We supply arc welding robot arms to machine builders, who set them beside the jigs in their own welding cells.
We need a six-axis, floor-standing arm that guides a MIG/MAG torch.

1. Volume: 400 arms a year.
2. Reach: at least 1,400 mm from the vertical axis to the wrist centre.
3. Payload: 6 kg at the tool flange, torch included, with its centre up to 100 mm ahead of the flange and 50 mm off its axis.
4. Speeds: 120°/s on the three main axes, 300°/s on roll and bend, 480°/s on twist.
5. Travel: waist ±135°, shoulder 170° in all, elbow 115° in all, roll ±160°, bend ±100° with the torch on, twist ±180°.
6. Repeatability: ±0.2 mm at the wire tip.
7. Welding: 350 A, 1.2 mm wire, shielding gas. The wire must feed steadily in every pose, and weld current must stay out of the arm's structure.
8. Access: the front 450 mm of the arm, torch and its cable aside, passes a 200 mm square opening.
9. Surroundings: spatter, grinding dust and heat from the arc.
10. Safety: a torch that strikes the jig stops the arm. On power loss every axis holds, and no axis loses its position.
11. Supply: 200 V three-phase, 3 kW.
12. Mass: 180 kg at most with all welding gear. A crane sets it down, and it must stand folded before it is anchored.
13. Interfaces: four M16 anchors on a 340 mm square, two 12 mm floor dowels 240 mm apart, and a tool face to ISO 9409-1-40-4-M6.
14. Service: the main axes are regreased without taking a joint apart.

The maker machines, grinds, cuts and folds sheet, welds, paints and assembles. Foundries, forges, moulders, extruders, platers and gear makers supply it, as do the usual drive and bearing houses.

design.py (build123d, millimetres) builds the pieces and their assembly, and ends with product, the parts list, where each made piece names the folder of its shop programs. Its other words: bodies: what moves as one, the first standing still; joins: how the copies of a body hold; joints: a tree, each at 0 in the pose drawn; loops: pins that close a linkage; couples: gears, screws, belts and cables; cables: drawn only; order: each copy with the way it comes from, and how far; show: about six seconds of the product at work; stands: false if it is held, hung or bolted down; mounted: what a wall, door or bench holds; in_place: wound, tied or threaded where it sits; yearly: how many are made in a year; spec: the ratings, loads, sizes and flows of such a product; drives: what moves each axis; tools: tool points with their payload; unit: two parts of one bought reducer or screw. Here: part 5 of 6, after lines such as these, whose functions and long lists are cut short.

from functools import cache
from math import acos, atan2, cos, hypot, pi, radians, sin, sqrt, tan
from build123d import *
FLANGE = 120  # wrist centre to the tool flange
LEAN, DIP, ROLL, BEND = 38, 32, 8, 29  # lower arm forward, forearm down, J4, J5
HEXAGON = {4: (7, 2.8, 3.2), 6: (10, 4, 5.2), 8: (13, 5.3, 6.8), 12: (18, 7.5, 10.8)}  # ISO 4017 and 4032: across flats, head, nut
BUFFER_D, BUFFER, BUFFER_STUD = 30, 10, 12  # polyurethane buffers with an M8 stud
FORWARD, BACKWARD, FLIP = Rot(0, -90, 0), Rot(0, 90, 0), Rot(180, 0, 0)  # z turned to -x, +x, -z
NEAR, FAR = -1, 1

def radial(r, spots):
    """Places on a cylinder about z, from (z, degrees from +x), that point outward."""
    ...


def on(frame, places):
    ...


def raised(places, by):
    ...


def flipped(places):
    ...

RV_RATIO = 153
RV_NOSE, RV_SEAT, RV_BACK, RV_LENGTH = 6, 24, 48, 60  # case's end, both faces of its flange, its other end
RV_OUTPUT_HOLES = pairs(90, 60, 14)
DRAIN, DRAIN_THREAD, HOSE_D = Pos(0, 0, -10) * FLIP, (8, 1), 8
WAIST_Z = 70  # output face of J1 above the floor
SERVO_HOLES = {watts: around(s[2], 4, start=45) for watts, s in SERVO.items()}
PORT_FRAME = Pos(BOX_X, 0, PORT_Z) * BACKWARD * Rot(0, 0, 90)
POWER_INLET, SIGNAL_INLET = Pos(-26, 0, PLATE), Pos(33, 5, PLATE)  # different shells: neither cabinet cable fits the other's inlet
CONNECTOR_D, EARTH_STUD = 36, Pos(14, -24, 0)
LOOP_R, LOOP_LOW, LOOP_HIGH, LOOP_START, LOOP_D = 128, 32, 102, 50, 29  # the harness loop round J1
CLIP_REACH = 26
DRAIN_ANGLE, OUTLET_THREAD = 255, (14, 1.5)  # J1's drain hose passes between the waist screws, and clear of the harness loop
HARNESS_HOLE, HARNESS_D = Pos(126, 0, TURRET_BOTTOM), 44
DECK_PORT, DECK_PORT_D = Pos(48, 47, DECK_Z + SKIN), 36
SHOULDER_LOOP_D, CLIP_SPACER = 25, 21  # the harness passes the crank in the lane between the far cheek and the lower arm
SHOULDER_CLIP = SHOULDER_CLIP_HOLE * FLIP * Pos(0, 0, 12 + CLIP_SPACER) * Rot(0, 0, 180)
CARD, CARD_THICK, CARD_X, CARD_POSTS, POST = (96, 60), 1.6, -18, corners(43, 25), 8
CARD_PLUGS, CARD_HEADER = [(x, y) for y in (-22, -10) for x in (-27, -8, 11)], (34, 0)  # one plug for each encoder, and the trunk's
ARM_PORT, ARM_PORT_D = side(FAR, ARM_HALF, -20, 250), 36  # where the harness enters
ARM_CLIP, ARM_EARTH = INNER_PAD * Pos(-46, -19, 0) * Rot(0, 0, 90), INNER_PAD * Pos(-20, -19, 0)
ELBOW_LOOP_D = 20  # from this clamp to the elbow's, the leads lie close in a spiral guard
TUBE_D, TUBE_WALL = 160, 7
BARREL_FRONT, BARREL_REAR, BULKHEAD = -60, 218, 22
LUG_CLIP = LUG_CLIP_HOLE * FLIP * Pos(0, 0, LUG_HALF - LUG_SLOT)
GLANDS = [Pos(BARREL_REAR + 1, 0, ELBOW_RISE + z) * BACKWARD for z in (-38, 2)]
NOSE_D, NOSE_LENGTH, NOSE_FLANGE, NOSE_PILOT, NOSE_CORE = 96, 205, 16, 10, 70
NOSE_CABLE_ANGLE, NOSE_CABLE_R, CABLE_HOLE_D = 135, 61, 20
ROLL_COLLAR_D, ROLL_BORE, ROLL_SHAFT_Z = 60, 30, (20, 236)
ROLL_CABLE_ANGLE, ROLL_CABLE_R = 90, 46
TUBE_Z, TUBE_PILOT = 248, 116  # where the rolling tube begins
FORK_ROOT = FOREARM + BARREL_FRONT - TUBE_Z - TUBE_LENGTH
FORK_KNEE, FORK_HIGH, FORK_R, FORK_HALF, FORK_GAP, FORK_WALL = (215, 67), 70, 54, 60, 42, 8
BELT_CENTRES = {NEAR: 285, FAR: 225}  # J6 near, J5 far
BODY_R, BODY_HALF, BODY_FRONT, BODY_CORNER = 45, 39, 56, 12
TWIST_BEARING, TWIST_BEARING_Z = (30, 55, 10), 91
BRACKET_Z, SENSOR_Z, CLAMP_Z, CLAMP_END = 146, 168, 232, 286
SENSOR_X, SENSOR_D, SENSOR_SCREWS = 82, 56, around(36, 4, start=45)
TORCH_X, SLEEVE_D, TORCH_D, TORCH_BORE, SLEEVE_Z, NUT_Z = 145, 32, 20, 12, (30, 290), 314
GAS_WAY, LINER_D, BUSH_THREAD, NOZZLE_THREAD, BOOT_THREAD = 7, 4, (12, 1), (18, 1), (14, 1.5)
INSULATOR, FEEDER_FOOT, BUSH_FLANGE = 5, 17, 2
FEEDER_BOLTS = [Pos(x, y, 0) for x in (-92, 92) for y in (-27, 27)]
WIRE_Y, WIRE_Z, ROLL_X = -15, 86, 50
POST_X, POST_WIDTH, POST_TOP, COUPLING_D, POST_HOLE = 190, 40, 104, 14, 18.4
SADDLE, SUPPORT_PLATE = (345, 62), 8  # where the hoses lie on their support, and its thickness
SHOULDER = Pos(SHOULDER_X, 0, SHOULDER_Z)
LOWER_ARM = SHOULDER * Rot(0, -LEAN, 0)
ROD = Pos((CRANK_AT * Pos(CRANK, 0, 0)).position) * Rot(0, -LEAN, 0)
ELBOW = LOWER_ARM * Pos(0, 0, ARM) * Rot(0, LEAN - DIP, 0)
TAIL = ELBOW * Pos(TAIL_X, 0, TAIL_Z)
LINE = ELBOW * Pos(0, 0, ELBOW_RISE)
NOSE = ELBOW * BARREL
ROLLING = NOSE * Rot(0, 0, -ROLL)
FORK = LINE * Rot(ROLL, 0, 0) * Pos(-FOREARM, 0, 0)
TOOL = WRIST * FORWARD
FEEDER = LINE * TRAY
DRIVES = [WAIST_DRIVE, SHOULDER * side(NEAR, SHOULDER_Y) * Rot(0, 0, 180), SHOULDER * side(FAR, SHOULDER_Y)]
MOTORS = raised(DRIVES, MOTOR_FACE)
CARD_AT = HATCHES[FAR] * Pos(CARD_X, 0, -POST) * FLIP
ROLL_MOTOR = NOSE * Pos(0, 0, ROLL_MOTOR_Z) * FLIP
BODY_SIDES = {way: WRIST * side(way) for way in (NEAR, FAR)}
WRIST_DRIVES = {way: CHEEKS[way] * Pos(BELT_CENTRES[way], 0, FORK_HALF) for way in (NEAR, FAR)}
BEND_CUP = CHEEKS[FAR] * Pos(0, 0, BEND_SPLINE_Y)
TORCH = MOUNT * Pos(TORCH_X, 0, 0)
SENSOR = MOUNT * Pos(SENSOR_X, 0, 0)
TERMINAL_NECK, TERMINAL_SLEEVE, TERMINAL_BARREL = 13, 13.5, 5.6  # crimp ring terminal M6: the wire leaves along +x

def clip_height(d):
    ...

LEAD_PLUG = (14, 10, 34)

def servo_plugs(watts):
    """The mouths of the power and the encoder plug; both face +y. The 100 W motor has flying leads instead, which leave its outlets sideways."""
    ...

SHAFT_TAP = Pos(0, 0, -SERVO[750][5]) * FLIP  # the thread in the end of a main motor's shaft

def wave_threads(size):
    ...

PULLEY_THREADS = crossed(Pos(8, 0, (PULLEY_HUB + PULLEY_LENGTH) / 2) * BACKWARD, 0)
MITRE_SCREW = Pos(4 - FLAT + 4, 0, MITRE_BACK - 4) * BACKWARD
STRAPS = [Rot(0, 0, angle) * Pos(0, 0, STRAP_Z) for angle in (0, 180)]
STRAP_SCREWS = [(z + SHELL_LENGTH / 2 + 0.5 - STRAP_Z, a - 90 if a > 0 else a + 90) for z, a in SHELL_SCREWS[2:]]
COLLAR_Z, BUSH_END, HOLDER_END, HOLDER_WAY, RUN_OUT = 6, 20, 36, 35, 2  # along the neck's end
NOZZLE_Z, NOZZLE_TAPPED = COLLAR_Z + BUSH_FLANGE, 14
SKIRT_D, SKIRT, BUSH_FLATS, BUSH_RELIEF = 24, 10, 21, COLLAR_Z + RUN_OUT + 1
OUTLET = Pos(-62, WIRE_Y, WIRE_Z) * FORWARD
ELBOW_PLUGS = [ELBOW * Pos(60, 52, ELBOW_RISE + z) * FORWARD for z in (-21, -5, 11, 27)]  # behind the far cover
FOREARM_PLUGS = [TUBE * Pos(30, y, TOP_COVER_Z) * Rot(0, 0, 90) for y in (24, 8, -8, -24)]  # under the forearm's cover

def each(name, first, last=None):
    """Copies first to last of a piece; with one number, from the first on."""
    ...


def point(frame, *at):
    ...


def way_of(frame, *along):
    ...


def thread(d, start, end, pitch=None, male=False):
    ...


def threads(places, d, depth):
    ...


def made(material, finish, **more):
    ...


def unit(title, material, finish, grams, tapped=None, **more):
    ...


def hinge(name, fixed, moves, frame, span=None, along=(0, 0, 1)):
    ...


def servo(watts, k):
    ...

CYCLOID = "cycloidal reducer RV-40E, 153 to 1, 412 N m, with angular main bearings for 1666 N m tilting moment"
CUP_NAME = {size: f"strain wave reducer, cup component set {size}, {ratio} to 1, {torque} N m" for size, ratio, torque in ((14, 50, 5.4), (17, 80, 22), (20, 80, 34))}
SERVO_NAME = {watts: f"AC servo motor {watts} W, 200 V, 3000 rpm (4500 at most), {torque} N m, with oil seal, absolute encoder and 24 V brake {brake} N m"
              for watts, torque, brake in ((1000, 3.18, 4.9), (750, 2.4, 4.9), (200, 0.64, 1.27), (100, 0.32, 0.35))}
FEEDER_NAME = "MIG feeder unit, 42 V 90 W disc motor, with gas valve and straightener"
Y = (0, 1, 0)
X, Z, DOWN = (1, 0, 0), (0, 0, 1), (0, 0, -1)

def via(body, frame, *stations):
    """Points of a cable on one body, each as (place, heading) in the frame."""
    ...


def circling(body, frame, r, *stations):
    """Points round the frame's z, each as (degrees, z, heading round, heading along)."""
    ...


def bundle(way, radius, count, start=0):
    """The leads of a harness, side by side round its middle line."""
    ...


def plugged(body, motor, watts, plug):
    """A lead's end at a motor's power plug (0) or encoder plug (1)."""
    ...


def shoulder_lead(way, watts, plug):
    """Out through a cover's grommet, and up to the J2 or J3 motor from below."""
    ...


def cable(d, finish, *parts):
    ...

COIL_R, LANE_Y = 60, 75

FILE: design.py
WAIST_LOOP = (via("base", Pos(), ((186, 0, 56), (-1, 0.1, -0.45)), ((133, 30, 36), (-0.62, 0.78, -0.2)))
              + circling("base", Pos(), LOOP_R, *[(angle, LOOP_LOW, 1, 0) for angle in (LOOP_START, 92, 135)], (151, (LOOP_LOW + LOOP_HIGH) / 2, 0, 1))
              + circling("turret", Pos(), LOOP_R, *[(angle, LOOP_HIGH, -1, 0) for angle in (135, 96, 57, 18)])
              + via("turret", HARNESS_HOLE, ((0, 0, -2), Z), ((0, 0, 14), Z)))
TURRET_RISE = via("turret", Pos(), ((96, 28, 208), (-0.6, 0.4, 0.7)))
# The loop of J2 lies beside the crank's sweep; it wraps the far hub when the arm leans forward.
SHOULDER_LOOP = (via("turret", DECK_PORT, ((0, 0, -14), Z), ((0, 0, 6), Z))
                 + via("turret", SHOULDER_CLIP, *[((CLIP_REACH, along, clip_height(SHOULDER_LOOP_D)), (0, -1, 0)) for along in (10, -10)])
                 + via("turret", Pos(), ((84, 64, 425), (0.55, 0.2, 0.8)), ((118, LANE_Y, 530), (-0.15, 0, 1)), ((40, LANE_Y, 606), (-1, 0, 0.15)))
                 + via("lower arm", LOWER_ARM, ((106, LANE_Y, 92), (-0.7, 0, 0.7)), ((30, 86, 158), (-0.62, 0.28, 0.73)), ((-6, 102, 216), (-0.38, 0, 0.92)))
                 + via("lower arm", LOWER_ARM * ARM_PORT, ((0, 0, 5), DOWN), ((0, 0, -13), DOWN)))
# The loop of J3 is clamped at both ends and long enough for the closed elbow; as the elbow opens, its slack bows out between the arm's cheeks.
ELBOW_LOOP = (via("lower arm", LOWER_ARM * ARM_CLIP, *[((CLIP_REACH, along, clip_height(ELBOW_LOOP_D)), Y) for along in (-14, 10)])
              + via("lower arm", LOWER_ARM, ((-34, 20, 392), (0.5, 0.35, 0.8)), ((20, 40, 442), (0.8, 0.1, 0.6)), ((60, 32, 506), (0.05, -0.2, 1)))
              + via("elbow", ELBOW * LUG_CLIP, *[((CLIP_REACH, along, clip_height(ELBOW_LOOP_D)), Y) for along in (-10, 10)]))
ROLL_COIL = (circling("elbow", NOSE, NOSE_CABLE_R, (NOSE_CABLE_ANGLE, -BULKHEAD - 2, 0, 1), (NOSE_CABLE_ANGLE, NOSE_FLANGE + 10, 0, 1))
             + circling("elbow", NOSE, COIL_R, (100, 66, -1, 0.1), (50, 70, -1, 0), (0, 70, -1, 0), (-55, 70, -1, 0), (-90, 108, 0, 1))
             + circling("forearm", NOSE, COIL_R, (-55, 146, 1, 0), (-5, 146, 1, 0), (45, 150, 1, 0.3))
             + circling("forearm", ROLLING, COIL_R - 1, (ROLL_CABLE_ANGLE, NOSE_LENGTH - 8, 0, 1))
             + circling("forearm", ROLLING, ROLL_CABLE_R, (ROLL_CABLE_ANGLE, ROLL_SHAFT_Z[1] - 3, 0, 1), (ROLL_CABLE_ANGLE, TUBE_Z + 10, 0, 1)))
IN_BASE, IN_SHOULDER, IN_COIL = bundle(WAIST_LOOP, 10, 9), bundle(SHOULDER_LOOP, 8.5, 8), bundle(ROLL_COIL, 4.5, 4)
IN_ELBOW = [lead[len(SHOULDER_LOOP):] for lead in bundle(SHOULDER_LOOP + ELBOW_LOOP, 6.5, 7, 15)]  # seven leads round the feeder motor's
IN_ARM = [lower + upper for lower, upper in zip(IN_SHOULDER, IN_ELBOW[:2] + [ELBOW_LOOP] + IN_ELBOW[2:])]
IN_TURRET = bundle(WAIST_LOOP + TURRET_RISE, 10, 9)
IN_FORK = bundle(via("forearm", FORK, ((FORK_ROOT + 26, 0, 6), (-1, 0, 0)), ((FORK_ROOT - 18, 0, 14), (-1, 0, 0.5))), 4.5, 4)
POWER_IN, SIGNAL_IN = (via("base", PORT_FRAME * inlet, ((0, 0, -24), DOWN)) for inlet in (POWER_INLET, SIGNAL_INLET))
FROM_CARD = [via("turret", CARD_AT, ((x, y, CARD_THICK), Z), ((x + 4, y - 20, 21), (0.3, -1, 0.2))) for x, y in CARD_PLUGS]
CARD_TO_DECK = [via("turret", Pos(), ((-30, 90, 262 - 5 * k), (1, -0.25, -0.1)), ((26, 66, 256 - 5 * k), (0.8, -0.45, 0.4))) for k in range(3)]
UP_THE_CHEEK = {way: via("turret", Pos(), ((90, 45 * way, 222), (-0.7, 0.45 * way, 0.55)), ((4, 99 * way, 280), (-0.65, 0.1 * way, 0.75))) for way in (NEAR, FAR)}
TO_WRIST = [via("forearm", FORK, ((BELT_CENTRES[NEAR] + 16, way * (FORK_HALF - z) * 0.7, 32), (-1, 0, 0)))[:way == FAR]
            + via("forearm", FORK, ((BELT_CENTRES[way] + reach, way * (FORK_HALF - z), high - 2.6), (-1, 0, 0)))
            for reach, (_, high, z) in zip((6.6, 5.7), servo_plugs(100)) for way in (FAR, NEAR)]  # J5's and J6's power leads, then their encoders'
TO_ROLL = [via("elbow", ELBOW, ((4 + 22 * plug, -14, 106), (0.7 * plug, -1, 0.1)))
           + via("elbow", ROLL_MOTOR, ((-26, 56, z), (1, 0.2, 0))) + plugged("elbow", ROLL_MOTOR, 200, plug) for plug, (_, _, z) in enumerate(servo_plugs(200))]
THROUGH_GLAND = [via("elbow", ELBOW, ((52, 22 - 44 * k, 113), (1, 0, -0.25))) + via("elbow", ELBOW * gland, ((0, 0, -14), Z), ((0, 0, 24), Z)) for k, gland in enumerate(GLANDS)]
# The torch cable is 1.2 m long, for the 0.95 m between its ends with the wrist bent fully down and the torch twisted on top. Its slack hangs on the far side
TORCH_LOOP = via("elbow", LINE, ((-247, 26, 373), (-0.78, 0.62, 0)), ((-320, 134, 356), (-0.33, 0.9, -0.27)), ((-345, 251, 299), (-0.1, 0.8, -0.6)), ((-361, 333, 196), (-0.2, 0.37, -0.9)),
                 ((-419, 341, 80), (-0.63, -0.26, -0.73)), ((-505, 290, 0), (-0.75, -0.47, -0.48)), ((-620, 215, -45), (-0.87, -0.48, -0.12)), ((-738, 160, -35), (-0.92, -0.29, 0.26)))
SENSOR_LEAD, TORCH_WRAP = (bundle(TORCH_LOOP, offset, 1)[0] for offset in (13.5, 2.5))
WRAP_D, TIE = 27, Location(Plane(TORCH_WRAP[1][1], z_dir=TORCH_WRAP[1][2]))


def wrist_leads(k, d, finish, *way):
    """A lead to a wrist motor in three lengths: to its plug in the elbow housing, through J4's coil, and the motor's own flying lead."""
    rear, front = ((0, 0, end * LEAD_PLUG[2] / 2) for end in (-1, 1))
    first_plug, second_plug = ELBOW_PLUGS[k], FOREARM_PLUGS[k]
    turn = via("elbow", ELBOW, ((48, 4 + 3 * k, 110), (1, 0.1, 0))) + via("elbow", first_plug, ((-16, -16, -48), (0.75, 0.66, 0)))
    return [cable(d, finish, *way, turn, via("elbow", first_plug, (rear, Z))),
            cable(d, finish, via("elbow", first_plug, (front, Z)), IN_COIL[k], via("forearm", second_plug, (rear, Z))),
            cable(d, finish, via("forearm", second_plug, (front, Z)), IN_FORK[k], TO_WRIST[k])]


def to_terminal(body, terminal):
    return via(body, terminal, ((TERMINAL_NECK + TERMINAL_SLEEVE, 0, TERMINAL_BARREL / 2), (-1, 0, 0)))


HOSES = [(14, "#a39470 plastic", (264, WIRE_Y, WIRE_Z), (WIRE_Y, 99), 14), (9, "#58b4d0 plastic", (96, 14, 40), (-22, 82), 0), (15, "#4a4a48 rubber", (88, 14, 26), (-4, 83), -12)]


def hose(d, finish, start, saddle, apart):
    """From the feeder through the clamp, down into a bight and up toward the boom."""
    past = [((POST_X, start[1] + d / 2, start[2] + 18), (1, 0, 0.25))] if start[0] < POST_X else []
    return cable(d, finish, via("elbow", FEEDER, (start, X), *past, ((SADDLE[0] - 20, *saddle), X), ((SADDLE[0] + 25, *saddle), X), ((470 + apart, saddle[0], 26 + apart), (0.6, 0.05, -0.8)),
                                ((575, 55 + saddle[0], apart - 80), (0.68, 0.72, -0.1)), ((775 - apart, 150 + saddle[0], apart - 8), (0.8, 0.2, 0.5)),
                                ((873 - apart, 165 + saddle[0], apart + 45), (0.85, 0.1, 0.5))))


# ---------------------------------------------------------------- steps of assembly
def first(*copies):
    return {"put": list(copies)}


def put(copies, frame, travel, along=Z):
    """The copies come in from the frame's z, or from another of its directions."""
    return {"put": [copies] if isinstance(copies, str) else copies, "from": way_of(frame, *along), "travel": travel}


def led(copies, frame, *moves):
    """The copies come in by several moves, given in the frame from their place outward."""
    return {"put": [copies] if isinstance(copies, str) else copies, "path": [point(Location((0, 0, 0), frame.orientation), *move) for move in moves]}


def singly(name, places, start=1):
    return [put(f"{name}-{k}", place, 20) for k, place in enumerate(places, start)]


def group(name, *steps):
    return {"group": name, "steps": list(steps)}


def rings(name, k):
    return [f"{name} outer ring-{k}", f"{name} inner ring-{k}"]


def reducer(k, carrier):
    """A reducer as sold, and the cap that closes its bore, with the drain."""
    parts = [f"Reducer case-{k}", f"Reducer seal-{k}", carrier, *each("Reducer disc", 2 * k - 1, 2 * k), *each("Reducer crankshaft", 3 * k - 2, 3 * k)]
    return group(f"reducer {k}", first(*parts), put(f"Reducer end cap-{k}", DRIVES[k - 1] * FLIP, 15),
                 put(f"Drain plug-{k - 1}" if k > 1 else "Drain elbow-1", DRIVES[k - 1] * FLIP, 15))


SIDES, CARRIERS = ((1, NEAR), (2, FAR)), ["Waist reducer carrier-1", *each("Reducer carrier", 2)]
SEAM_PLACES = [strap * p for strap in STRAPS for p in radial(TUBE_D / 2, STRAP_SCREWS)]
SEAM_STEPS, NEAR_SEAM = singly("Seam screw", on(NOSE, SEAM_PLACES)), [k for k, p in enumerate(SEAM_PLACES) if p.position.Y < 0]

product = {
    "name": "Six-axis arc welding robot arm with parallel link",
    "yearly": 400,
    # The foundry heat-treats the A356 castings to T6 before they are machined, and the cap screws are of class 12.9
    "pieces": {
        "Base": made("cast iron", "#f1efe2 paint"),
        "Connector plate": made("steel DC01", "zinc steel"),
        "Connector plate screw": {"bought": "ISO4762 M5x12"},
        "Connector": unit("circular connector, 37 pins, keyed, jam nut, 250 V 13 A", "aluminium", "olive paint", 110, [thread(CONNECTOR_D, 0, -12, 1.5, True)]),
        "Connector nut": unit("circular connector, 37 pins, keyed, jam nut, 250 V 13 A", "aluminium", "olive paint", 10, [thread(CONNECTOR_D, 5, 0, 1.5)]),
        "Power connector": unit("circular connector MIL-DTL-5015 36-7, 47 pins, keyed, 500 V, 7 of 23 A and 40 of 13 A", "aluminium", "olive paint", 190),
        "Power connector screw, thread lock": {"bought": "ISO4762 M4x12"},
        "Power connector nut": {"bought": "ISO4032 M4"},
        "Earth stud": {"bought": "ISO4017 M6x20"},
        "Earth stud nut": {"bought": "ISO4032 M6"},
        "Earth terminal": unit("crimp ring terminal M6, yellow, 4-6 mm2", "copper, tinned", "tin", 1.9),
        "Earth terminal sleeve": unit("crimp ring terminal M6, yellow, 4-6 mm2", "pvc", "yellow plastic", 0.2),
        "Earth lock nut": {"bought": "ISO7040 M6"},
        "Stop post": made("steel C45", "zinc steel"),
        "Stop buffer": unit("polyurethane spring bush 40 x 64 x 38, 90 Shore A", "polyurethane", "black rubber", 90),
        "Stop screw": {"bought": "ISO4762 M16x80"},
        "Waist screw": {"bought": "ISO4762 M12x45"},
        "Harness clamp": unit("cushioned cable clamp, 29 across, 16 wide, for M6", "steel", "zinc steel", 22),
        "Harness clamp screw": {"bought": "ISO4762 M6x16"},
        "Turret": made("aluminium A356", "#f1efe2 paint"),
        "Harness grommet": unit("split rubber grommet 44 x 29 x 12", "rubber", "black rubber", 18),
        "Clamp spacer": unit("aluminium round spacer M6 x 21, plain, outside 12", "aluminium 6061", "aluminium", 4.6),
        "Shoulder clamp": unit("cushioned cable clamp, 25 across, 16 wide, for M6", "steel", "zinc steel", 20),
        "Shoulder clamp washer": {"bought": "ISO7089 M6"},
        "Shoulder clamp screw": {"bought": "ISO4762 M6x40"},
        "Turret cover": made("steel DC01", "#f1efe2 paint"),
        "Cover grommet": unit("split rubber grommet 36 x 25 x 1.5", "rubber", "black rubber", 7),
        "Turret cover screw": {"bought": "ISO7380 M4x10"},
        "Buffer": unit("stop buffer 30 x 10, polyurethane 90 Shore A, with stud M8 x 12", "polyurethane on steel", "black rubber", 22, [thread(8, 0, -BUFFER_STUD, male=True)]),
        "Reducer case": unit(CYCLOID, "steel", "grey steel", 3900),
        "Reducer seal": unit(CYCLOID, "rubber NBR", "black rubber", 30),
        "Waist reducer carrier": unit(CYCLOID, "steel", "grey steel", 3500, threads(flipped(RV_OUTPUT_HOLES), 12, 22)),
        "Reducer carrier": unit(CYCLOID, "steel", "grey steel", 3400),
        "Reducer disc": unit(CYCLOID, "bearing steel", "ground steel", 450),
        "Reducer crankshaft": unit(CYCLOID, "bearing steel", "ground steel", 220),
        "Reducer input gear": unit(CYCLOID, "steel", "ground steel", 160),
        "Gear sealing ring": unit("flat sealing ring DIN 7603 6 x 10 x 1, copper, for M6", "copper", "copper", 0.4),
        "Gear bolt, thread lock": {"bought": "ISO4762 M6x55"},
        "Reducer end cap": made("aluminium 6061-T6", "aluminium", threads=[thread(DRAIN_THREAD[0], DRAIN.position.Z, 1, DRAIN_THREAD[1])]),
        "Motor key": unit("parallel key DIN 6885 A 6 x 6 x 22", "steel C45", "steel", 6),
        "Motor plate": made("aluminium 6061-T6", "dark grey paint"),
        "Input seal": unit("rotary shaft seal 28 x 40 x 7, NBR", "rubber NBR", "black rubber", 7),
        "Case O-ring": {"bought": "ORING 145x2.5"},
        "Drain plug": unit("taper screw plug DIN906 M8x1, steel, hexagon socket 4", "mild steel S235", "blackened steel", 2.5, [thread(8, 0, -8, 1, True)]),
        "Drain elbow": unit("push-in swivel elbow M8 x 1 for 8 mm hose", "brass", "nickel", 18, [thread(DRAIN_THREAD[0], 0, -7, DRAIN_THREAD[1], True)]),
        "Drain outlet": unit("push-in bulkhead union M14 x 1.5 for 8 mm hose, with screw cap", "brass", "nickel", 26, [thread(OUTLET_THREAD[0], 0, -9, OUTLET_THREAD[1], True)]),
        "Grease nipple": unit("grease nipple DIN 71412 A, M6", "steel", "zinc steel", 3, [thread(6, 0, -5.5, male=True)]),
        "Servo 750 W case": unit(SERVO_NAME[750], "aluminium", "dark grey paint", 650),
        "Servo 750 W stator": unit(SERVO_NAME[750], "electrical steel and copper", "copper", 1250),
        "Servo 750 W rotor": unit(SERVO_NAME[750], "steel and magnets", "steel", 900, threads([SHAFT_TAP], 6, 14)),
        "Servo 750 W brake": unit(SERVO_NAME[750], "steel", "black paint", 900),
        "Servo 750 W encoder": unit(SERVO_NAME[750], "plastic", "black plastic", 200),
        "Servo 1000 W case": unit(SERVO_NAME[1000], "aluminium", "dark grey paint", 720),
        "Servo 1000 W stator": unit(SERVO_NAME[1000], "electrical steel and copper", "copper", 1600),
        "Servo 1000 W rotor": unit(SERVO_NAME[1000], "steel and magnets", "steel", 1100, threads([SHAFT_TAP], 6, 14)),
        "Servo 1000 W brake": unit(SERVO_NAME[1000], "steel", "black paint", 900),
        "Servo 1000 W encoder": unit(SERVO_NAME[1000], "plastic", "black plastic", 200),
        "Motor screw": {"bought": "ISO4762 M6x20"},
        "Shoulder ring": made("aluminium 6061-T6", "#f1efe2 paint"),
        "Case screw": {"bought": "ISO4762 M8x60"},
        "Output screw": {"bought": "ISO4762 M12x80"},
        "Output O-ring": {"bought": "ORING 14x1.5"},
        "Battery cover": made("steel DC01", "#f1efe2 paint"),
        "Service cover": made("steel DC01", "#f1efe2 paint"),
        "Battery card": made("FR4", "green"),
        "Standoff": unit("hexagon standoff M3 x 8, female-female, 5.5 across flats, brass", "brass", "brass", 1.41, [thread(3, 0, POST / 2), thread(3, POST, POST / 2)]),
        "Card screw": {"bought": "ISO7380 M3x5"},
        "Grommet": unit("split rubber grommet 45 x 15 x 1.5", "rubber", "black rubber", 11),
        "Hatch screw": {"bought": "ISO7380 M4x10"},
        "Lower arm": made("aluminium A356", "#f1efe2 paint"),
        "Arm grommet": unit("split rubber grommet 36 x 25 x 8", "rubber", "black rubber", 12),
        "Arm cover": made("steel DC01", "#f1efe2 paint"),
        "Upper pad": made("rubber", "#39424c rubber"),
        "Lower pad": made("rubber", "#39424c rubber"),
        "Arm cover screw": {"bought": "ISO7380 M4x10"},
        "Elbow clamp": unit("cushioned cable clamp, 20 across, 16 wide, for M6", "steel", "zinc steel", 17),
        "Arm clamp screw": {"bought": "ISO4762 M6x14"},
        "Earth screw, thread lock": {"bought": "ISO4762 M6x10"},
        "Pad sleeve": unit("spacer sleeve 4.3 x 6 x 3.5, steel", "steel", "zinc steel", 0.4),
        "Pad screw": {"bought": "ISO7380 M4x10"},
        "Crank bearing outer ring": unit("thin section bearing 150 x 176 x 13, radial, 23 kN, sealed, clearance C4", "bearing steel", "ground steel", 210),
        "Crank bearing inner ring": unit("thin section bearing 150 x 176 x 13, radial, 23 kN, sealed, clearance C4", "bearing steel", "ground steel", 240),
        "Crank": made("ductile iron", "#f1efe2 paint"),
        "Crank shaft": made("aluminium 7075-T6", "aluminium"),
        "Crank screw": {"bought": "ISO4762 M10x45"},
        "Crank pin": made("alloy steel 42CrMo4", "steel"),
        "Crank pin washer": unit("clamping washer DIN 6340 13 x 35 x 5, hardened", "steel", "black steel", 32),
        "Crank pin bolt, thread lock": {"bought": "ISO4017 M12x20"},
        "Diamond pin": unit("locating pin with diamond head 6 e7 x 8, press shank 6 z6 x 8, hardened and ground", "steel", "ground steel", 3),
        "Crank pin cap": made("steel C45", "#9a6a28 brass"),
        "Rod tube": made("mild steel S235", "#f1efe2 paint"),
        "Strike plate": made("mild steel S235", "#f1efe2 paint"),
        "Upper eye": made("mild steel S235", "#f1efe2 paint"),
        "Lower eye": made("mild steel S235", "#3a3834 paint"),
        "Rod bearing outer ring": unit("taper roller bearing 32004, 20 x 42 x 15", "bearing steel", "ground steel", 32),
        "Rod bearing inner ring": unit("taper roller bearing 32004, 20 x 42 x 15", "bearing steel", "ground steel", 66),
        "Rod sealing disc": unit("steel sealing disc (Nilos ring) for 32004", "steel", "zinc steel", 3),
        "Pivot shim": unit("shim ring 8 x 14 x 0.5, steel, DIN 988", "steel", "steel", 0.4),
        "Rod pin": made("alloy steel 42CrMo4", "steel"),
        "Pivot cap": made("steel C45", "#9a6a28 brass"),
        "Pivot screw, thread lock": {"bought": "ISO7380 M8x20"},
        "Elbow housing": made("aluminium A356", "#f1efe2 paint"),
        "Elbow clamp screw": {"bought": "ISO4762 M6x30"},
        "Elbow clamp nut": {"bought": "ISO7040 M6"},
        "Elbow shaft": made("alloy steel 42CrMo4", "steel"),
        "Elbow collar": made("alloy steel 42CrMo4", "steel"),
        "Shaft bolt, thread lock": {"bought": "ISO4017 M6x35"},
        "Elbow bearing outer ring": unit("taper roller bearing 32005, 25 x 47 x 15", "bearing steel", "ground steel", 36),
        "Elbow bearing inner ring": unit("taper roller bearing 32005, 25 x 47 x 15", "bearing steel", "ground steel", 74),
        "Elbow seal": unit("rotary shaft seal 35 x 47 x 5, NBR", "rubber NBR", "black rubber", 5),
        "Elbow shim": unit("shim ring 37 x 47 x 0.5, steel, DIN 988", "steel", "steel", 2.6),
        "Elbow cap": made("aluminium 6061-T6", "#f1efe2 paint"),
        "Elbow cap screw": {"bought": "ISO7380 M5x14"},
        "Elbow cover": made("steel DC01", "#f1efe2 paint"),
        "Elbow cover screw": {"bought": "ISO7380 M4x8"},
        "Gland": unit("cable gland M16 x 1.5", "PA6", "grey plastic", 8, [thread(16, 0, -8, 1.5, True)]),
        "Roll housing": made("aluminium A356", "aluminium"),
        "Roll housing screw": {"bought": "ISO4762 M8x30"},
        "Roll bearing outer ring": unit("ball bearing 6010, 50 x 80 x 16, static 16 kN", "bearing steel", "ground steel", 130),
        "Roll bearing inner ring": unit("ball bearing 6010, 50 x 80 x 16, static 16 kN", "bearing steel", "ground steel", 130),
        "Roll seal": unit("rotary shaft seal 60 x 80 x 8, NBR", "rubber NBR", "black rubber", 22),
        "Roll shaft": made("steel C45", "steel"),
        "Circlip": unit("shaft circlip DIN 471 50 x 2, groove 47 x 2.15", "spring steel", "black steel", 9.806),
        "Roll shim": unit("shim ring 50 x 62 x 1, steel, DIN 988", "steel", "steel", 8.3),
        "Coil bush": unit("split rubber cable bush 20 x 15 x 16, with collar", "rubber", "black rubber", 4),
        "Roll circular spline": unit(CUP_NAME[20], "cast iron", "grey steel", 130),
        "Roll flexspline": unit(CUP_NAME[20], "alloy steel", "bright steel", 50),
        "Roll wave generator": unit(CUP_NAME[20], "bearing steel", "bright steel", 90, threads(wave_threads(20), 3, 6)),
        "Roll motor plate": made("aluminium 6061-T6", "aluminium"),
        "Roll plate screw": {"bought": "ISO4762 M4x20"},
        "Roll spline screw": {"bought": "ISO4762 M3x12"},
        "Servo 200 W case": unit(SERVO_NAME[200], "aluminium", "dark grey paint", 220),
        "Servo 200 W stator": unit(SERVO_NAME[200], "electrical steel and copper", "copper", 380),
        "Servo 200 W rotor": unit(SERVO_NAME[200], "steel and magnets", "steel", 200),
        "Servo 200 W brake": unit(SERVO_NAME[200], "steel", "black paint", 420),
        "Servo 200 W encoder": unit(SERVO_NAME[200], "plastic", "black plastic", 80),
        "Roll motor screw": {"bought": "ISO4762 M4x12"},
        "Harness shell": made("steel DC01", "#f1efe2 paint"),
        "Seam strap": made("mild steel S235", "zinc steel"),
        "Shell screw": {"bought": "ISO7380 M4x8"},
        "Seam screw": {"bought": "ISO7380 M4x6"},
        "Roll flange": made("aluminium 6061-T6", "aluminium"),
        "Roll flange screw": {"bought": "ISO4762 M6x30"},
        "Forearm tube": made("aluminium A356", "#f1efe2 paint"),
        "Tube screw": {"bought": "ISO4762 M6x25"},
        "Forearm cover": made("steel DC01", "#f1efe2 paint"),
        "Forearm cover screw": {"bought": "ISO7380 M4x8"},
        "Blanking screw": {"bought": "ISO7380 M4x6"},
        "Fork": made("aluminium A356", "#f1efe2 paint"),
        "Fork screw": {"bought": "ISO4762 M8x35"},
        "Fork cover": made("aluminium A356", "#f1efe2 paint"),
        "Fork cover screw": {"bought": "ISO4762 M4x16"},
        "Servo 100 W case": unit(SERVO_NAME[100], "aluminium", "dark grey paint", 100, threads(flipped(SERVO_HOLES[100]), 3, 4)),
        "Servo 100 W stator": unit(SERVO_NAME[100], "electrical steel and copper", "copper", 190),
        "Servo 100 W rotor": unit(SERVO_NAME[100], "steel and magnets", "steel", 100),
        "Servo 100 W brake": unit(SERVO_NAME[100], "steel", "black paint", 200),
        "Servo 100 W encoder": unit(SERVO_NAME[100], "plastic", "black plastic", 50),
        "Wrist motor plate": made("steel DC01", "zinc steel"),
        "Wrist motor screw": {"bought": "ISO7380 M3x8"},
        "Wrist plate screw, thread lock": {"bought": "ISO7380 M4x10"},
        "Pulley": unit("timing pulley HTD 3M, 48 teeth, 9 mm belt, bore 8", "aluminium 6061", "aluminium", 55, threads(PULLEY_THREADS, 4, 4)),
        "Pulley set screw, thread lock": {"bought": "ISO4026 M4x4"},
        "Pulley shim": unit("shim ring 8 x 10 x 1, steel", "steel", "steel", 0.2),
        "Twist belt": unit("timing belt HTD 3M, 3 mm pitch, 9 wide, endless, 714 long, 238 teeth", "rubber", "black rubber", 14, flexible=True),
        "Bend belt": unit("timing belt HTD 3M, 3 mm pitch, 9 wide, endless, 594 long, 198 teeth", "rubber", "black rubber", 12, flexible=True),
        "Trunnion": made("aluminium 7075-T6", "aluminium"),
        "Trunnion screw": {"bought": "ISO4762 M4x12"},
        "Bend bearing outer ring": unit("thin section bearing 60 x 78 x 10, radial, 11.4 kN, sealed", "bearing steel", "ground steel", 49),
        "Bend bearing inner ring": unit("thin section bearing 60 x 78 x 10, radial, 11.4 kN, sealed", "bearing steel", "ground steel", 55),
        "Bend shim": unit("shim ring 60 x 66 x 0.5, steel", "steel", "steel", 2.3),
        "Friction shim": unit("diamond-coated friction shim for cup set 17, 0.2 thick", "steel", "grey steel", 0.7),
        "Wrist body": made("aluminium A356", "#f1efe2 paint"),
        "Bend circular spline": unit(CUP_NAME[17], "cast iron", "grey steel", 75),
        "Bend flexspline": unit(CUP_NAME[17], "alloy steel", "bright steel", 30),
        "Bend wave generator": unit(CUP_NAME[17], "bearing steel", "bright steel", 45, threads(wave_threads(17), 3, 5.4)),
        "Bend input cover": made("aluminium 6061-T6", "aluminium"),
        "Bend spline screw": {"bought": "ISO4762 M3x20"},
        "Bend input shaft": made("steel C45", "steel"),
        "Belt cartridge": made("aluminium 6061-T6", "aluminium"),
        "Cartridge screw": {"bought": "ISO4762 M3x25"},
        "Belt shaft": made("steel C45", "steel"),
        "Mitre cartridge": made("aluminium 6061-T6", "aluminium"),
        "Mitre shaft": made("steel C45", "steel"),
        "Input bearing outer ring": unit("ball bearing 688, 8 x 16 x 5, sealed, 1.25 kN", "bearing steel", "ground steel", 1.9),
        "Input bearing inner ring": unit("ball bearing 688, 8 x 16 x 5, sealed, 1.25 kN", "bearing steel", "ground steel", 1.9),
        "Mitre gear": unit("mitre gear, module 1, 24 teeth, bore 8, case-hardened", "case-hardening steel 16MnCr5", "black steel", 20, threads(raised([MITRE_SCREW], 0.5), 4, 4)),
        "Mitre set screw, thread lock": {"bought": "ISO4026 M4x4"},
        "Twist housing": made("aluminium 6061-T6", "#f1efe2 paint"),
        "Twist housing screw": {"bought": "ISO4762 M5x25"},
        "Grease plug": unit("taper screw plug DIN906 M8x1, steel, hexagon socket 4", "mild steel S235", "blackened steel", 2.5, [thread(8, 0, -8, 1, True)]),
        "Twist circular spline": unit(CUP_NAME[14], "cast iron", "grey steel", 50),
        "Twist flexspline": unit(CUP_NAME[14], "alloy steel", "bright steel", 18),
        "Twist wave generator": unit(CUP_NAME[14], "bearing steel", "bright steel", 25, threads(wave_threads(14), 3, 4.3)),
        "Twist spline screw": {"bought": "ISO4762 M3x25"},
        "Wave set screw, thread lock": {"bought": "ISO4026 M3x3"},
        "Cup screw, thread lock": {"bought": "ISO4762 M5x10"},
        "Twist cup screw, thread lock": {"bought": "ISO4762 M4x8"},
        "Twist bearing outer ring": unit("crossed roller bearing 30 x 55 x 10, split outer ring, 8.36 kN", "bearing steel", "ground steel", 72),
        "Twist bearing inner ring": unit("crossed roller bearing 30 x 55 x 10, split outer ring, 8.36 kN", "bearing steel", "ground steel", 48),
        "Hub shim": unit("shim ring 30 x 42 x 0.5, steel, DIN 988", "steel", "steel", 2.7),
        "Retainer shim": unit("shim ring 45 x 55 x 0.5, steel, DIN 988", "steel", "steel", 3.1),
        "Output hub": made("steel C45", "steel"),
        "Retainer": made("steel C45", "zinc steel"),
        "Retainer screw": {"bought": "ISO4762 M3x12"},
        "Twist seal": unit("rotary shaft seal 50 x 58 x 4, NBR", "rubber NBR", "black rubber", 3),
        "Tool flange": made("steel C45", "steel"),
        "Hub screw": {"bought": "ISO4762 M3x12"},
        "Tool dowel": {"bought": "ISO2338 6x40"},
        "Torch adapter": made("aluminium 6061-T6", "aluminium"),
        "Torch bracket": made("aluminium 6061-T6", "#5e4a42 paint"),
        "Tool screw": {"bought": "ISO4762 M6x50"},
        "Shock sensor": unit("torch safety holder with shock sensor switch, 24 V", "aluminium", "#8a8578 paint", 480, threads(flipped(raised(SENSOR_SCREWS, SENSOR_Z)) + raised(SENSOR_SCREWS, CLAMP_Z), 5, 12)),
        "Sensor screw": {"bought": "ISO4762 M5x30"},
        "Torch clamp": made("aluminium 6061-T6", "#8c7a66 paint"),
        "Torch dowel": {"bought": "ISO2338 6x16"},
        "Torch clamp screw": {"bought": "ISO4762 M5x25"},
        "Clamp cap": made("aluminium 6061-T6", "#8c7a66 paint"),
        "Clamp cap screw": {"bought": "ISO4762 M5x35"},
        "Torch sleeve": made("phenolic laminate", "#5a5640 plastic"),
        "Torch body": made("brass C360", "brass"),
        "Neck socket": made("brass C360", "brass"),
        "Torch neck": made("copper", "copper"),
        "Neck jacket": unit("insulating sleeving 16 x 2, silicone on glass braid, 260 C, cut to length", "silicone rubber", "black rubber", 36, flexible=True),
        "Neck ferrule": made("brass C360", "brass"),
        "Tip holder": made("brass C360", "brass", threads=[thread(BUSH_THREAD[0], BUSH_END, COLLAR_Z + RUN_OUT, BUSH_THREAD[1], True), thread(6, HOLDER_END, HOLDER_END - 9)]),
        "Nozzle bush": unit("MIG nozzle insulator 350 A, M12 x 1 in M18 x 1, glass-bonded mica, 400 C", "glass-bonded mica", "black plastic", 13,
                            [thread(BUSH_THREAD[0], BUSH_RELIEF, BUSH_END, BUSH_THREAD[1]), thread(NOZZLE_THREAD[0], BUSH_END, NOZZLE_Z + RUN_OUT, NOZZLE_THREAD[1], True)]),
        "Nozzle": made("copper", "nickel", threads=[thread(NOZZLE_THREAD[0], NOZZLE_Z, NOZZLE_Z + NOZZLE_TAPPED, NOZZLE_THREAD[1])]),
        "Contact tip": unit("contact tip M6 for 1.2 mm wire", "copper", "copper", 8, [thread(6, 0, -7, male=True)]),
        "Cable boot": unit("torch cable end with kink guard and sealed swivel M14 x 1.5, 350 A", "brass and rubber", "#4a4838 rubber", 120, [thread(BOOT_THREAD[0], SLEEVE_Z[0], SLEEVE_Z[0] + 20, BOOT_THREAD[1], True)]),
        "Near stand": made("structural steel S355", "#f1efe2 paint"),
        "Far stand": made("structural steel S355", "#f1efe2 paint"),
        "Stand bolt, thread lock": {"bought": "ISO4017 M8x16", "finish": "brass"},
        "Feeder tray": made("structural steel S355", "#f1efe2 paint"),
        "Feeder insulator": made("acetal (POM)", "#6a4a38 plastic"),
        "Conduit post": made("structural steel S355", "zinc steel"),
        "Hose support": made("aluminium 6061-T6", "#8a867a paint"),
        "Tray bolt": {"bought": "ISO4017 M6x16"},
        "Support bolt": {"bought": "ISO4017 M6x20"},
        "Tray nut": {"bought": "ISO7040 M6"},
        "Weld nut": unit("hexagon weld nut DIN 929 M6", "mild steel S235", "#f1efe2 paint", 2.6, [thread(6, 0, HEXAGON[6][2])]),
        "Hose clamp": unit("hose guide clamp with a brass insert M6", "PA6", "#a39470 plastic", 40, [thread(6, 0, -9)]),
        "Hose clamp screw": {"bought": "ISO4762 M6x16"},
        "Conduit coupling": unit("wire conduit coupling M14 x 1", "brass", "#8c7a58 brass", 120, [thread(COUPLING_D, 0, -16, 1, True)]),
        "Coupling bush": unit("insulating shoulder bush 14.2 x 18 x 2.8, collar 28", "PPS-GF40", "brown plastic", 2),
        "Coupling washer": unit("insulating washer 14.2 x 28 x 2", "PPS-GF40", "brown plastic", 1.5),
        "Coupling nut": unit("wire conduit coupling M14 x 1", "brass", "brass", 12, [thread(COUPLING_D, 7, 0, 1)]),
        "Feeder frame": unit(FEEDER_NAME, "aluminium", "#77736a paint", 1500, threads(flipped(raised(FEEDER_BOLTS, INSULATOR)), 6, FEEDER_FOOT) + [threads([OUTLET], 16, 18)[0] | {"pitch": 1.5}]),
        "Feeder motor": unit(FEEDER_NAME, "steel and copper", "#c9c0a0 paint", 2000),
        "Feeder pressure arm": unit(FEEDER_NAME, "PA6-GF30", "black plastic", 260),
        "Feed roll": unit(FEEDER_NAME, "steel", "black steel", 190),
        "Straightening roll": unit(FEEDER_NAME, "steel", "#7d7460 steel", 70),
        "Feeder pivot": unit(FEEDER_NAME, "steel", "brass", 10),
        "Feeder bush": unit("insulating shoulder bush 6.2 x 8.6 x 7, collar 16", "PPS-GF40", "brown plastic", 1),
        "Feeder washer": {"bought": "ISO7089 M6"},
        "Feeder screw, thread lock": {"bought": "ISO4762 M6x25"},
        "Cable plug": unit("torch cable plug with sleeve, 350 A", "brass and PVC", "#e0281e plastic", 260, [thread(16, 0, -16, 1.5, True)]),
        "Motor lead plug": unit("in-line plug and socket, 6 pins, latched, coding A, 250 V 5 A", "PA6", "black plastic", 6),
        "Encoder lead plug": unit("in-line plug and socket, 6 pins, latched, coding B, gold contacts", "PA6", "grey plastic", 6),
    },

    "bodies": {
        "base": [
            "Base-1", "Connector plate-1", *each("Connector plate screw", 1, 4), "Connector-1", "Connector nut-1", "Power connector-1",
            *each("Power connector screw, thread lock", 4), *each("Power connector nut", 4), "Earth stud-1", "Stop post-1",
            "Earth stud nut-1", "Earth terminal-1", "Earth terminal sleeve-1", "Earth lock nut-1", "Stop buffer-1", "Stop screw-1", *each("Waist screw", 1, 6),
            "Harness clamp-1", "Harness clamp screw-1", "Waist reducer carrier-1", *each("Reducer disc", 1, 2), *each("Reducer crankshaft", 1, 3),
            "Reducer end cap-1", "Drain elbow-1", "Drain outlet-1"],
        "turret": [
            "Turret-1", "Harness grommet-1", "Clamp spacer-1", "Shoulder clamp-1", "Shoulder clamp washer-1", "Shoulder clamp screw-1", *each("Reducer case", 1, 3),
            *each("Reducer seal", 1, 3), *each("Motor plate", 1, 3), *each("Input seal", 1, 3), *each("Case O-ring", 1, 3),
            *each("Grease nipple", 1, 3), *each("Servo 750 W case", 1, 2), *each("Servo 750 W stator", 1, 2), *each("Servo 750 W brake", 1, 2),
            *each("Servo 750 W encoder", 1, 2), "Servo 1000 W case-1", "Servo 1000 W stator-1", "Servo 1000 W brake-1", "Servo 1000 W encoder-1",
            *each("Motor screw", 1, 12), *each("Shoulder ring", 1, 2), *each("Case screw", 1, 48), "Battery cover-1", "Service cover-1", "Battery card-1",
            *each("Standoff", 1, 4), *each("Card screw", 1, 8), *each("Grommet", 1, 2), *each("Hatch screw", 1, 8), "Turret cover-1", "Cover grommet-1",
            *each("Turret cover screw", 4), *each("Buffer", 4)],
        "lower arm": [
            "Reducer carrier-1", *each("Reducer disc", 3, 4), *each("Reducer crankshaft", 4, 6), "Reducer end cap-2", "Drain plug-1", *each("Output screw", 1, 6),
            *each("Output O-ring", 1, 6), "Lower arm-1", "Arm grommet-1", "Arm cover-1", "Upper pad-1", "Lower pad-1", *each("Arm cover screw", 1, 4),
            *each("Pad sleeve", 1, 6), *each("Pad screw", 1, 6), "Crank bearing outer ring-1", *each("Elbow bearing outer ring", 1, 2), *each("Elbow seal", 1, 2),
            *each("Elbow shim", 1, 2), *each("Elbow cap", 1, 2), *each("Elbow cap screw", 1, 6), *each("Buffer", 5, 6), "Elbow clamp-1", "Arm clamp screw-1",
            "Earth terminal-2", "Earth terminal sleeve-2", "Earth screw, thread lock-1"],
        "crank": [
            "Reducer carrier-2", *each("Reducer disc", 5, 6), *each("Reducer crankshaft", 7, 9), "Reducer end cap-3", "Drain plug-2", *each("Output screw", 7, 12),
            *each("Output O-ring", 7, 12), "Crank bearing inner ring-1", "Crank-1", "Crank shaft-1", *each("Crank screw", 1, 6), "Crank pin-1", "Crank pin cap-1",
            *each("Rod bearing inner ring", 1, 2), *each("Rod sealing disc", 1, 2), "Pivot shim-1", "Pivot screw, thread lock-1", "Crank pin washer-1",
            "Crank pin bolt, thread lock-1", "Diamond pin-1"],
        "waist rotor": [
            "Reducer input gear-1", "Gear sealing ring-1", "Gear bolt, thread lock-1", "Motor key-1", "Servo 750 W rotor-1"],
        "shoulder rotor": [
            "Reducer input gear-2", "Gear sealing ring-2", "Gear bolt, thread lock-2", "Motor key-2", "Servo 1000 W rotor-1"],
        "elbow rotor": [
            "Reducer input gear-3", "Gear sealing ring-3", "Gear bolt, thread lock-3", "Motor key-3", "Servo 750 W rotor-2"],
        "rod": [
            "Rod tube-1", "Strike plate-1", "Upper eye-1", "Lower eye-1", *each("Rod bearing outer ring", 1, 4)],
        "elbow": [
            *each("Rod bearing inner ring", 3, 4), *each("Rod sealing disc", 3, 4), *each("Pivot shim", 2, 3), "Rod pin-1", *each("Pivot cap", 1, 2),
            *each("Pivot screw, thread lock", 2, 3), "Elbow housing-1", "Elbow shaft-1", "Elbow collar-1", *each("Shaft bolt, thread lock", 1, 2),
            *each("Elbow bearing inner ring", 1, 2), *each("Elbow cover", 1, 2), *each("Elbow cover screw", 1, 8), *each("Gland", 1, 2), "Roll housing-1",
            *each("Roll housing screw", 1, 8), *each("Roll bearing outer ring", 1, 2), "Roll seal-1", "Coil bush-1", "Roll circular spline-1", "Roll motor plate-1",
            *each("Roll plate screw", 1, 4), *each("Roll spline screw", 1, 12), "Servo 200 W case-1", "Servo 200 W stator-1", "Servo 200 W brake-1",
            "Servo 200 W encoder-1", *each("Roll motor screw", 1, 4), *each("Harness shell", 1, 2), *each("Seam strap", 1, 2), *each("Shell screw", 1, 4),
            *each("Seam screw", 1, 8), "Near stand-1", "Far stand-1", *each("Stand bolt, thread lock", 1, 4), "Feeder tray-1", "Feeder insulator-1",
            "Conduit post-1", "Hose support-1", *each("Tray bolt", 1, 6), *each("Support bolt", 1, 2), *each("Tray nut", 1, 4), "Hose clamp-1", "Hose clamp screw-1",
            "Conduit coupling-1", "Coupling bush-1", "Coupling washer-1", "Coupling nut-1", "Feeder frame-1", "Feeder motor-1", "Feeder pressure arm-1",
            "Feed roll-1", *each("Straightening roll", 1, 3), *each("Feeder pivot", 1, 3), *each("Feeder bush", 1, 4), *each("Feeder washer", 1, 4),
            *each("Feeder screw, thread lock", 1, 4), "Cable plug-1", "Diamond pin-2", *each("Weld nut", 4), *each("Motor lead plug", 2), *each("Encoder lead plug", 2),
            "Elbow clamp-2", "Elbow clamp screw-1", "Elbow clamp nut-1"],
        "forearm": [
            *each("Roll bearing inner ring", 1, 2), "Roll shaft-1", "Circlip-1", "Roll shim-1", "Coil bush-2", "Roll flexspline-1", "Roll flange-1",
            *each("Roll flange screw", 1, 6), "Forearm tube-1", *each("Tube screw", 1, 8), "Forearm cover-1", *each("Forearm cover screw", 1, 4),
            *each("Blanking screw", 1, 4), "Fork-1", *each("Fork screw", 1, 6), *each("Fork cover", 1, 2), *each("Fork cover screw", 1, 10),
            *each("Servo 100 W case", 1, 2), *each("Servo 100 W stator", 1, 2), *each("Servo 100 W brake", 1, 2), *each("Servo 100 W encoder", 1, 2),
            *each("Wrist motor plate", 1, 2), *each("Wrist motor screw", 1, 8), *each("Wrist plate screw, thread lock", 1, 8), "Twist belt-1", "Bend belt-1",
            *each("Trunnion", 1, 2), *each("Trunnion screw", 1, 12), *each("Bend bearing inner ring", 1, 2), *each("Bend shim", 1, 2), "Bend circular spline-1",
            "Bend input cover-1", *each("Bend spline screw", 1, 12), *each("Input bearing outer ring", 1, 2), *each("Cup screw, thread lock", 1, 8),
            *each("Diamond pin", 3, 5), *each("Motor lead plug", 3, 4), *each("Encoder lead plug", 3, 4)],
        "roll rotor": [
            "Roll wave generator-1", "Servo 200 W rotor-1", *each("Wave set screw, thread lock", 1, 2)],
        "twist rotor": [
            "Servo 100 W rotor-1", "Pulley-1", *each("Pulley set screw, thread lock", 1, 2)],
        "bend rotor": [
            "Servo 100 W rotor-2", "Pulley-2", *each("Pulley set screw, thread lock", 3, 4)],
        "belt shaft": [
            "Pulley-3", *each("Pulley set screw, thread lock", 5, 6), "Pulley shim-1", "Belt shaft-1", *each("Input bearing inner ring", 3, 4), "Mitre gear-1",
            "Mitre set screw, thread lock-1"],
        "bend input": [
            "Pulley-4", *each("Pulley set screw, thread lock", 7, 8), "Pulley shim-2", "Bend wave generator-1", "Bend input shaft-1",
            *each("Input bearing inner ring", 1, 2), *each("Wave set screw, thread lock", 3, 4)],
        "wrist": [
            *each("Bend bearing outer ring", 1, 2), "Friction shim-1", "Wrist body-1", "Bend flexspline-1", "Belt cartridge-1", *each("Cartridge screw", 1, 4),
            "Mitre cartridge-1", *each("Input bearing outer ring", 3, 6), "Twist housing-1", *each("Twist housing screw", 1, 4), "Grease plug-1",
            "Twist circular spline-1", *each("Twist spline screw", 1, 6), *each("Cup screw, thread lock", 9, 14), "Twist bearing outer ring-1", "Retainer shim-1",
            "Retainer-1", *each("Retainer screw", 1, 6), "Twist seal-1"],
        "mitre shaft": [
            "Mitre shaft-1", *each("Input bearing inner ring", 5, 6), "Mitre gear-2", "Mitre set screw, thread lock-2", "Twist wave generator-1",
            *each("Wave set screw, thread lock", 5, 6)],
        "flange": [
            "Twist flexspline-1", *each("Twist cup screw, thread lock", 6), "Twist bearing inner ring-1", "Hub shim-1", "Output hub-1", "Tool flange-1",
            *each("Hub screw", 1, 6), "Tool dowel-1", "Torch adapter-1", "Torch bracket-1", *each("Tool screw", 1, 4), "Shock sensor-1", *each("Sensor screw", 1, 4),
            "Torch clamp-1", *each("Torch clamp screw", 1, 4), "Clamp cap-1", *each("Clamp cap screw", 1, 4), "Torch sleeve-1", "Torch body-1", "Neck socket-1",
            "Torch neck-1", "Neck jacket-1", "Neck ferrule-1", *each("Torch dowel", 3), *each("Diamond pin", 6, 7), "Tip holder-1", "Nozzle bush-1", "Nozzle-1", "Contact tip-1", "Cable boot-1"],
    },
    "joints": [
        hinge("J1 waist", "base", "turret", Pos(0, 0, WAIST_Z + RV_SEAT), [-150, 150]),
        hinge("J2 shoulder", "turret", "lower arm", SHOULDER, [LEAN - 100, LEAN + 90], Y),
        hinge("J3 elbow", "lower arm", "elbow", ELBOW, [-68, 62], Y),
        # Crank and rod follow the loop. The controller bounds the crank, J2 and J3 together: 2 degrees on, the rod's eye meets the buffer on the turret's web.
        hinge("crank", "turret", "crank", SHOULDER, [-130, 128], Y),
        hinge("rod", "crank", "rod", ROD, None, Y),
        hinge("J4 roll", "elbow", "forearm", NOSE * Pos(0, 0, NOSE_LENGTH / 2), [-180 - ROLL, 180 - ROLL], (0, 0, -1)),
        hinge("J5 bend", "forearm", "wrist", FORK, [-120 - BEND, 120 - BEND], Y),
        hinge("J6 twist", "wrist", "flange", TOOL * Pos(0, 0, TWIST_BEARING_Z), [-200, 200]),
        hinge("waist rotor", "turret", "waist rotor", MOTORS[0]),
        hinge("shoulder rotor", "turret", "shoulder rotor", MOTORS[1]),
        hinge("elbow rotor", "turret", "elbow rotor", MOTORS[2]),
        hinge("roll rotor", "elbow", "roll rotor", ROLL_MOTOR),
        hinge("bend input", "forearm", "bend input", BEND_CUP),
        hinge("bend rotor", "forearm", "bend rotor", WRIST_DRIVES[FAR]),
        hinge("mitre shaft", "wrist", "mitre shaft", TOOL * Pos(0, 0, BODY_FRONT)),
        hinge("belt shaft", "wrist", "belt shaft", BODY_SIDES[NEAR] * Pos(0, 0, FORK_GAP)),
        hinge("twist rotor", "forearm", "twist rotor", WRIST_DRIVES[NEAR]),
    ],
    "loops": [{"between": ["rod", "elbow"], "at": point(TAIL, 0, 0, 0), "axis": [0, 1, 0]}],
    "couples": [
        {"follows": "waist rotor", "drive": "J1 waist", "ratio": -RV_RATIO, "between": ["Reducer input gear-1", "Waist reducer carrier-1"], "unit": True},
        {"follows": "shoulder rotor", "drive": "J2 shoulder", "ratio": -RV_RATIO, "between": ["Reducer input gear-2", "Reducer carrier-1"], "unit": True},
        {"follows": "elbow rotor", "drive": "crank", "ratio": RV_RATIO, "between": ["Reducer input gear-3", "Reducer carrier-2"], "unit": True},
        {"follows": "roll rotor", "drive": "J4 roll", "ratio": -80, "between": ["Roll wave generator-1", "Roll flexspline-1"], "unit": True},
        {"follows": "bend input", "drive": "J5 bend", "ratio": -80, "between": ["Bend wave generator-1", "Bend flexspline-1"], "unit": True},
        {"follows": "bend rotor", "drive": "bend input", "between": ["Pulley-2", "Pulley-4"], "belt": "Bend belt-1"},
        {"follows": "mitre shaft", "drive": "J6 twist", "ratio": -50, "between": ["Twist wave generator-1", "Twist flexspline-1"], "unit": True},
        # The belt shaft lies on the J5 axis, so bending the wrist turns it against its belt too
        {"follows": "belt shaft", "drive": "mitre shaft", "ratio": -1, "between": ["Mitre gear-1", "Mitre gear-2"]},
        {"follows": "twist rotor", "drive": "belt shaft", "between": ["Pulley-1", "Pulley-3"], "belt": "Twist belt-1"},
    ],
    "drives": [
        {"joint": "J1 waist", "by": servo(750, 1)[:2], "rated": 290, "peak": 600, "speed": 120, "brake": True},
        {"joint": "J2 shoulder", "by": servo(1000, 1)[:2], "rated": 390, "peak": 800, "speed": 120, "brake": True},
        {"joint": "J3 elbow", "by": servo(750, 2)[:2], "rated": 290, "peak": 450, "speed": 120, "brake": True, "with": "J2 shoulder"},
        {"joint": "J4 roll", "by": servo(200, 1)[:2], "rated": 34, "peak": 45, "speed": 300, "brake": True},
        {"joint": "J5 bend", "by": servo(100, 2)[:2], "rated": 19, "peak": 35, "speed": 300, "brake": True},
        {"joint": "J6 twist", "by": servo(100, 1)[:2], "rated": 5.4, "peak": 15, "speed": 480, "brake": True, "with": "J5 bend"},
    ],
    # The torch that is drawn, 2.6 kg, is part of these 6 kg and not added to them
    "tools": [{"on": "Tool flange-1", "at": point(TOOL, 0, 0, FLANGE), "payload_kg": 6}],
    "joins": [
        *[[f"Input seal-{k}", f"Motor plate-{k}", "press"] for k in (1, 2, 3)],
        *[[f"Reducer end cap-{k}", carrier, "press"] for k, carrier in enumerate(CARRIERS, 1)],
        *[[f"Motor key-{k}", rotor, "press"] for k, rotor in enumerate([servo(750, 1)[1], servo(1000, 1)[1], servo(750, 2)[1]], 1)],  # in P9 keyways
        ["Crank bearing outer ring-1", "Lower arm-1", "glue"], ["Crank bearing inner ring-1", "Crank shaft-1", "press"], ["Crank pin-1", "Crank-1", "press"],
        ["Lower eye-1", "Rod tube-1", "weld"], ["Upper eye-1", "Rod tube-1", "weld"], ["Strike plate-1", "Rod tube-1", "weld"],  # MAG, 3 mm all round
        *[[f"Rod bearing outer ring-{k}", "Lower eye-1" if k < 3 else "Upper eye-1", "press"] for k in (1, 2, 3, 4)],
        *[[f"Pivot cap-{k}", "Elbow housing-1", "press"] for k in (1, 2)],
        *[[f"Elbow bearing inner ring-{k}", "Elbow shaft-1", "press"] for k in (1, 2)],
        *[[f"Elbow seal-{k}", "Lower arm-1", "press"] for k in (1, 2)],
        *[[f"Roll bearing outer ring-{k}", "Roll housing-1", "press"] for k in (1, 2)],
        *[[f"Roll bearing inner ring-{k}", "Roll shaft-1", "press"] for k in (1, 2)],
        ["Roll seal-1", "Roll housing-1", "press"], ["Circlip-1", "Roll shaft-1", "snap"], ["Twist seal-1", "Retainer-1", "press"],
        ["Coil bush-1", "Roll housing-1", "press"], ["Coil bush-2", "Roll flange-1", "press"],
        *[[f"Bend bearing outer ring-{k}", "Wrist body-1", "press"] for k in (1, 2)],
        *[[f"Bend bearing inner ring-{k}", f"Trunnion-{k}", "glue"] for k in (1, 2)],  # retaining compound in a sliding fit keeps the ring from creeping
        *[[f"Input bearing outer ring-{2 * k + j}", holder, "press"] for k, holder in enumerate(["Bend input cover-1", "Belt cartridge-1", "Mitre cartridge-1"]) for j in (1, 2)],
        ["Tool dowel-1", "Torch adapter-1", "press"],  # m6 in H7
        *[[f"Diamond pin-{k}", holder, "press"] for k, holder in enumerate(["Crank shaft-1", "Roll housing-1", "Roll flange-1", "Fork-1", "Roll flange-1", "Torch bracket-1", "Torch clamp-1"], 1)],
        *[[f"Weld nut-{k}", "Near stand-1" if k < 3 else "Far stand-1", "weld"] for k in (1, 2, 3, 4)],
        *[[f"Torch dowel-{k}", "Torch bracket-1" if k == 1 else "Torch clamp-1", "press"] for k in (1, 2, 3)],
        ["Torch sleeve-1", "Torch body-1", "glue"], ["Neck jacket-1", "Torch neck-1", "glue"], ["Neck ferrule-1", "Neck jacket-1", "glue"],  # epoxy and silicone, once the torch is brazed
        ["Torch clamp-1", "Torch sleeve-1", "clamp"], ["Clamp cap-1", "Torch sleeve-1", "clamp"],
        ["Neck socket-1", "Torch body-1", "solder"], ["Torch neck-1", "Neck socket-1", "solder"], ["Tip holder-1", "Torch neck-1", "solder"],  # silver brazed with a flame
    ],
    # The cabinet holds the amplifiers, the brake supply and the two-channel stop circuit, which opens the servo contactors and drops the brakes.
    # Each amplifier guards its motor against overload.
    # Earth: two 4 mm2 cores from the power connector, to the stud on its plate and to the lower arm, and a core in each motor's lead. Feeder and torch are insulated from the arm.
    # 200 V three-phase, 15 A: cabinet amplifiers, power connector, one lead to each motor (J1 4 A, J2 5.6 A, J3 4 A, J4 1.6 A, J5 and J6 1.1 A; three times that at peak).
    # 24 V, 3 A: cabinet brake outputs, power connector, a pair in each motor's lead.
    # 5 V, 0.6 A: cabinet, signal connector, trunk to the battery card, one lead to each encoder with its data pair and the cell's 3.6 V; the screens run through the card.
    # 42 V, 4 A: welding source, power connector, lower gland, feeder motor.
    # 24 V, 0.5 A: signal connector, upper gland, gas valve, and on along the torch cable to the shock sensor, whose contact lies in the stop circuit.
    # 36 V, 350 A: welding source, welding lead, feeder, torch cable, contact tip; it returns through the work.
    # The power connector's 23 A pins take J2's phases (16.8 A at peak) and the two earths; 35 of its 13 A pins take the other phases (12 A at most), earth cores, brakes and feeder.
    # The harness is laid from the top down, with the split grommets out; its crimp contacts go into the two connectors last.
    "cables": [
        cable(7, "black rubber", POWER_IN, IN_BASE[0], via("turret", Pos(), ((84, 70, 209), (-0.6, 0.8, 0)), ((32, 96, 209), (-1, 0, 0))), plugged("turret", MOTORS[0], 750, 0)),
        cable(7, "black rubber", POWER_IN, IN_BASE[2], UP_THE_CHEEK[NEAR], shoulder_lead(NEAR, 1000, 0)),
        cable(7, "black rubber", POWER_IN, IN_BASE[4], UP_THE_CHEEK[FAR], shoulder_lead(FAR, 750, 0)),
        cable(5, "black rubber", POWER_IN, IN_TURRET[1], IN_ARM[0], TO_ROLL[0]),
        *wrist_leads(0, 5, "black rubber", POWER_IN, IN_TURRET[3], IN_ARM[4]),
        *wrist_leads(1, 5, "black rubber", POWER_IN, IN_TURRET[5], IN_ARM[5]),
        cable(9, "grey plastic", SIGNAL_IN, WAIST_LOOP, TURRET_RISE, via("turret", Pos(), ((28, 78, 244), (-0.85, 0.4, 0.3))),
              via("turret", CARD_AT, ((CARD_HEADER[0] + 14, -34, 23), (-0.5, 0.87, 0)), ((*CARD_HEADER, CARD_THICK), DOWN))),
        cable(4.5, "grey plastic", FROM_CARD[0], via("turret", Pos(), ((-80, 86, 262), (1, -0.3, 0)), ((-22, 72, 272), (1, 0, 0))), plugged("turret", MOTORS[0], 750, 1)),
        cable(4.5, "grey plastic", FROM_CARD[1], via("turret", Pos(), ((-76, 0, 262), (0.1, -1, 0)), ((-50, -99, 284), (0.3, -0.3, 0.9))), shoulder_lead(NEAR, 1000, 1)),
        cable(4.5, "grey plastic", FROM_CARD[2], via("turret", Pos(), ((-52, 100, 272), (1, 0, 0)), ((-30, 102, 300), (0.1, 0, 1))), shoulder_lead(FAR, 750, 1)),
        cable(4.5, "grey plastic", FROM_CARD[3], CARD_TO_DECK[2], IN_ARM[1], TO_ROLL[1]),
        *wrist_leads(2, 4.5, "grey plastic", FROM_CARD[4], CARD_TO_DECK[1], IN_ARM[6]),
        *wrist_leads(3, 4.5, "grey plastic", FROM_CARD[5], CARD_TO_DECK[0], IN_ARM[7]),
        cable(8, "#8a8782 rubber", POWER_IN, IN_TURRET[6], IN_ARM[2], THROUGH_GLAND[0],
              via("elbow", LINE, ((345, 4, -45), (1, 0, 0.25)), ((418, 12, 0), Z), ((360, 24, 58), (-1, 0, 0.3))), via("elbow", FEEDER, ((190, 66, 8), (-1, 0.1, 0.2)), ((88, 70, 59), (-0.82, 0, 0.57)))),
        cable(5, "#8a8782 rubber", SIGNAL_IN, IN_TURRET[7], IN_ARM[3], THROUGH_GLAND[1],
              via("elbow", LINE, ((290, 4, -6), X), ((330, 12, 24), Z)), via("elbow", FEEDER, ((230, 22, 10), (-1, 0, 0.1)), ((110, 22, 14), (-1, 0, 0)))),
        cable(SHOULDER_LOOP_D, "black plastic", SHOULDER_LOOP),  # corrugated guard conduit over the leads at J2
        cable(ELBOW_LOOP_D, "black plastic", ELBOW_LOOP), cable(15, "black plastic", ROLL_COIL),  # and spiral guards at J3 and J4
        cable(22, "#34373a rubber", via("elbow", FEEDER * OUTLET, ((0, 0, 176), Z)), TORCH_LOOP, via("flange", TORCH, ((0, 0, SLEEVE_Z[0] - 55), Z))),
        cable(5, "#4a4a48 rubber", via("elbow", FEEDER, ((-104, 9, 46), (-1, 0, 0))), SENSOR_LEAD,
              via("flange", TORCH, ((-6, -22, 10), Z), ((-14, -15, 90), Z)),
              via("flange", SENSOR, ((20, -48, 150), (-0.5, -0.7, 0.5)), ((2, -58, 174), (-0.3, 0.3, 0.9)), ((0, -32, SENSOR_Z + 12), Y))),
        cable(WRAP_D, "#26282a plastic", TORCH_WRAP[1:]),  # spiral wrap round both, and the tie at which it starts
        cable(WRAP_D + 3, "white plastic", via("elbow", TIE, ((0, 0, 0), Z), ((0, 0, 5), Z))),
        *[hose(*line) for line in HOSES],
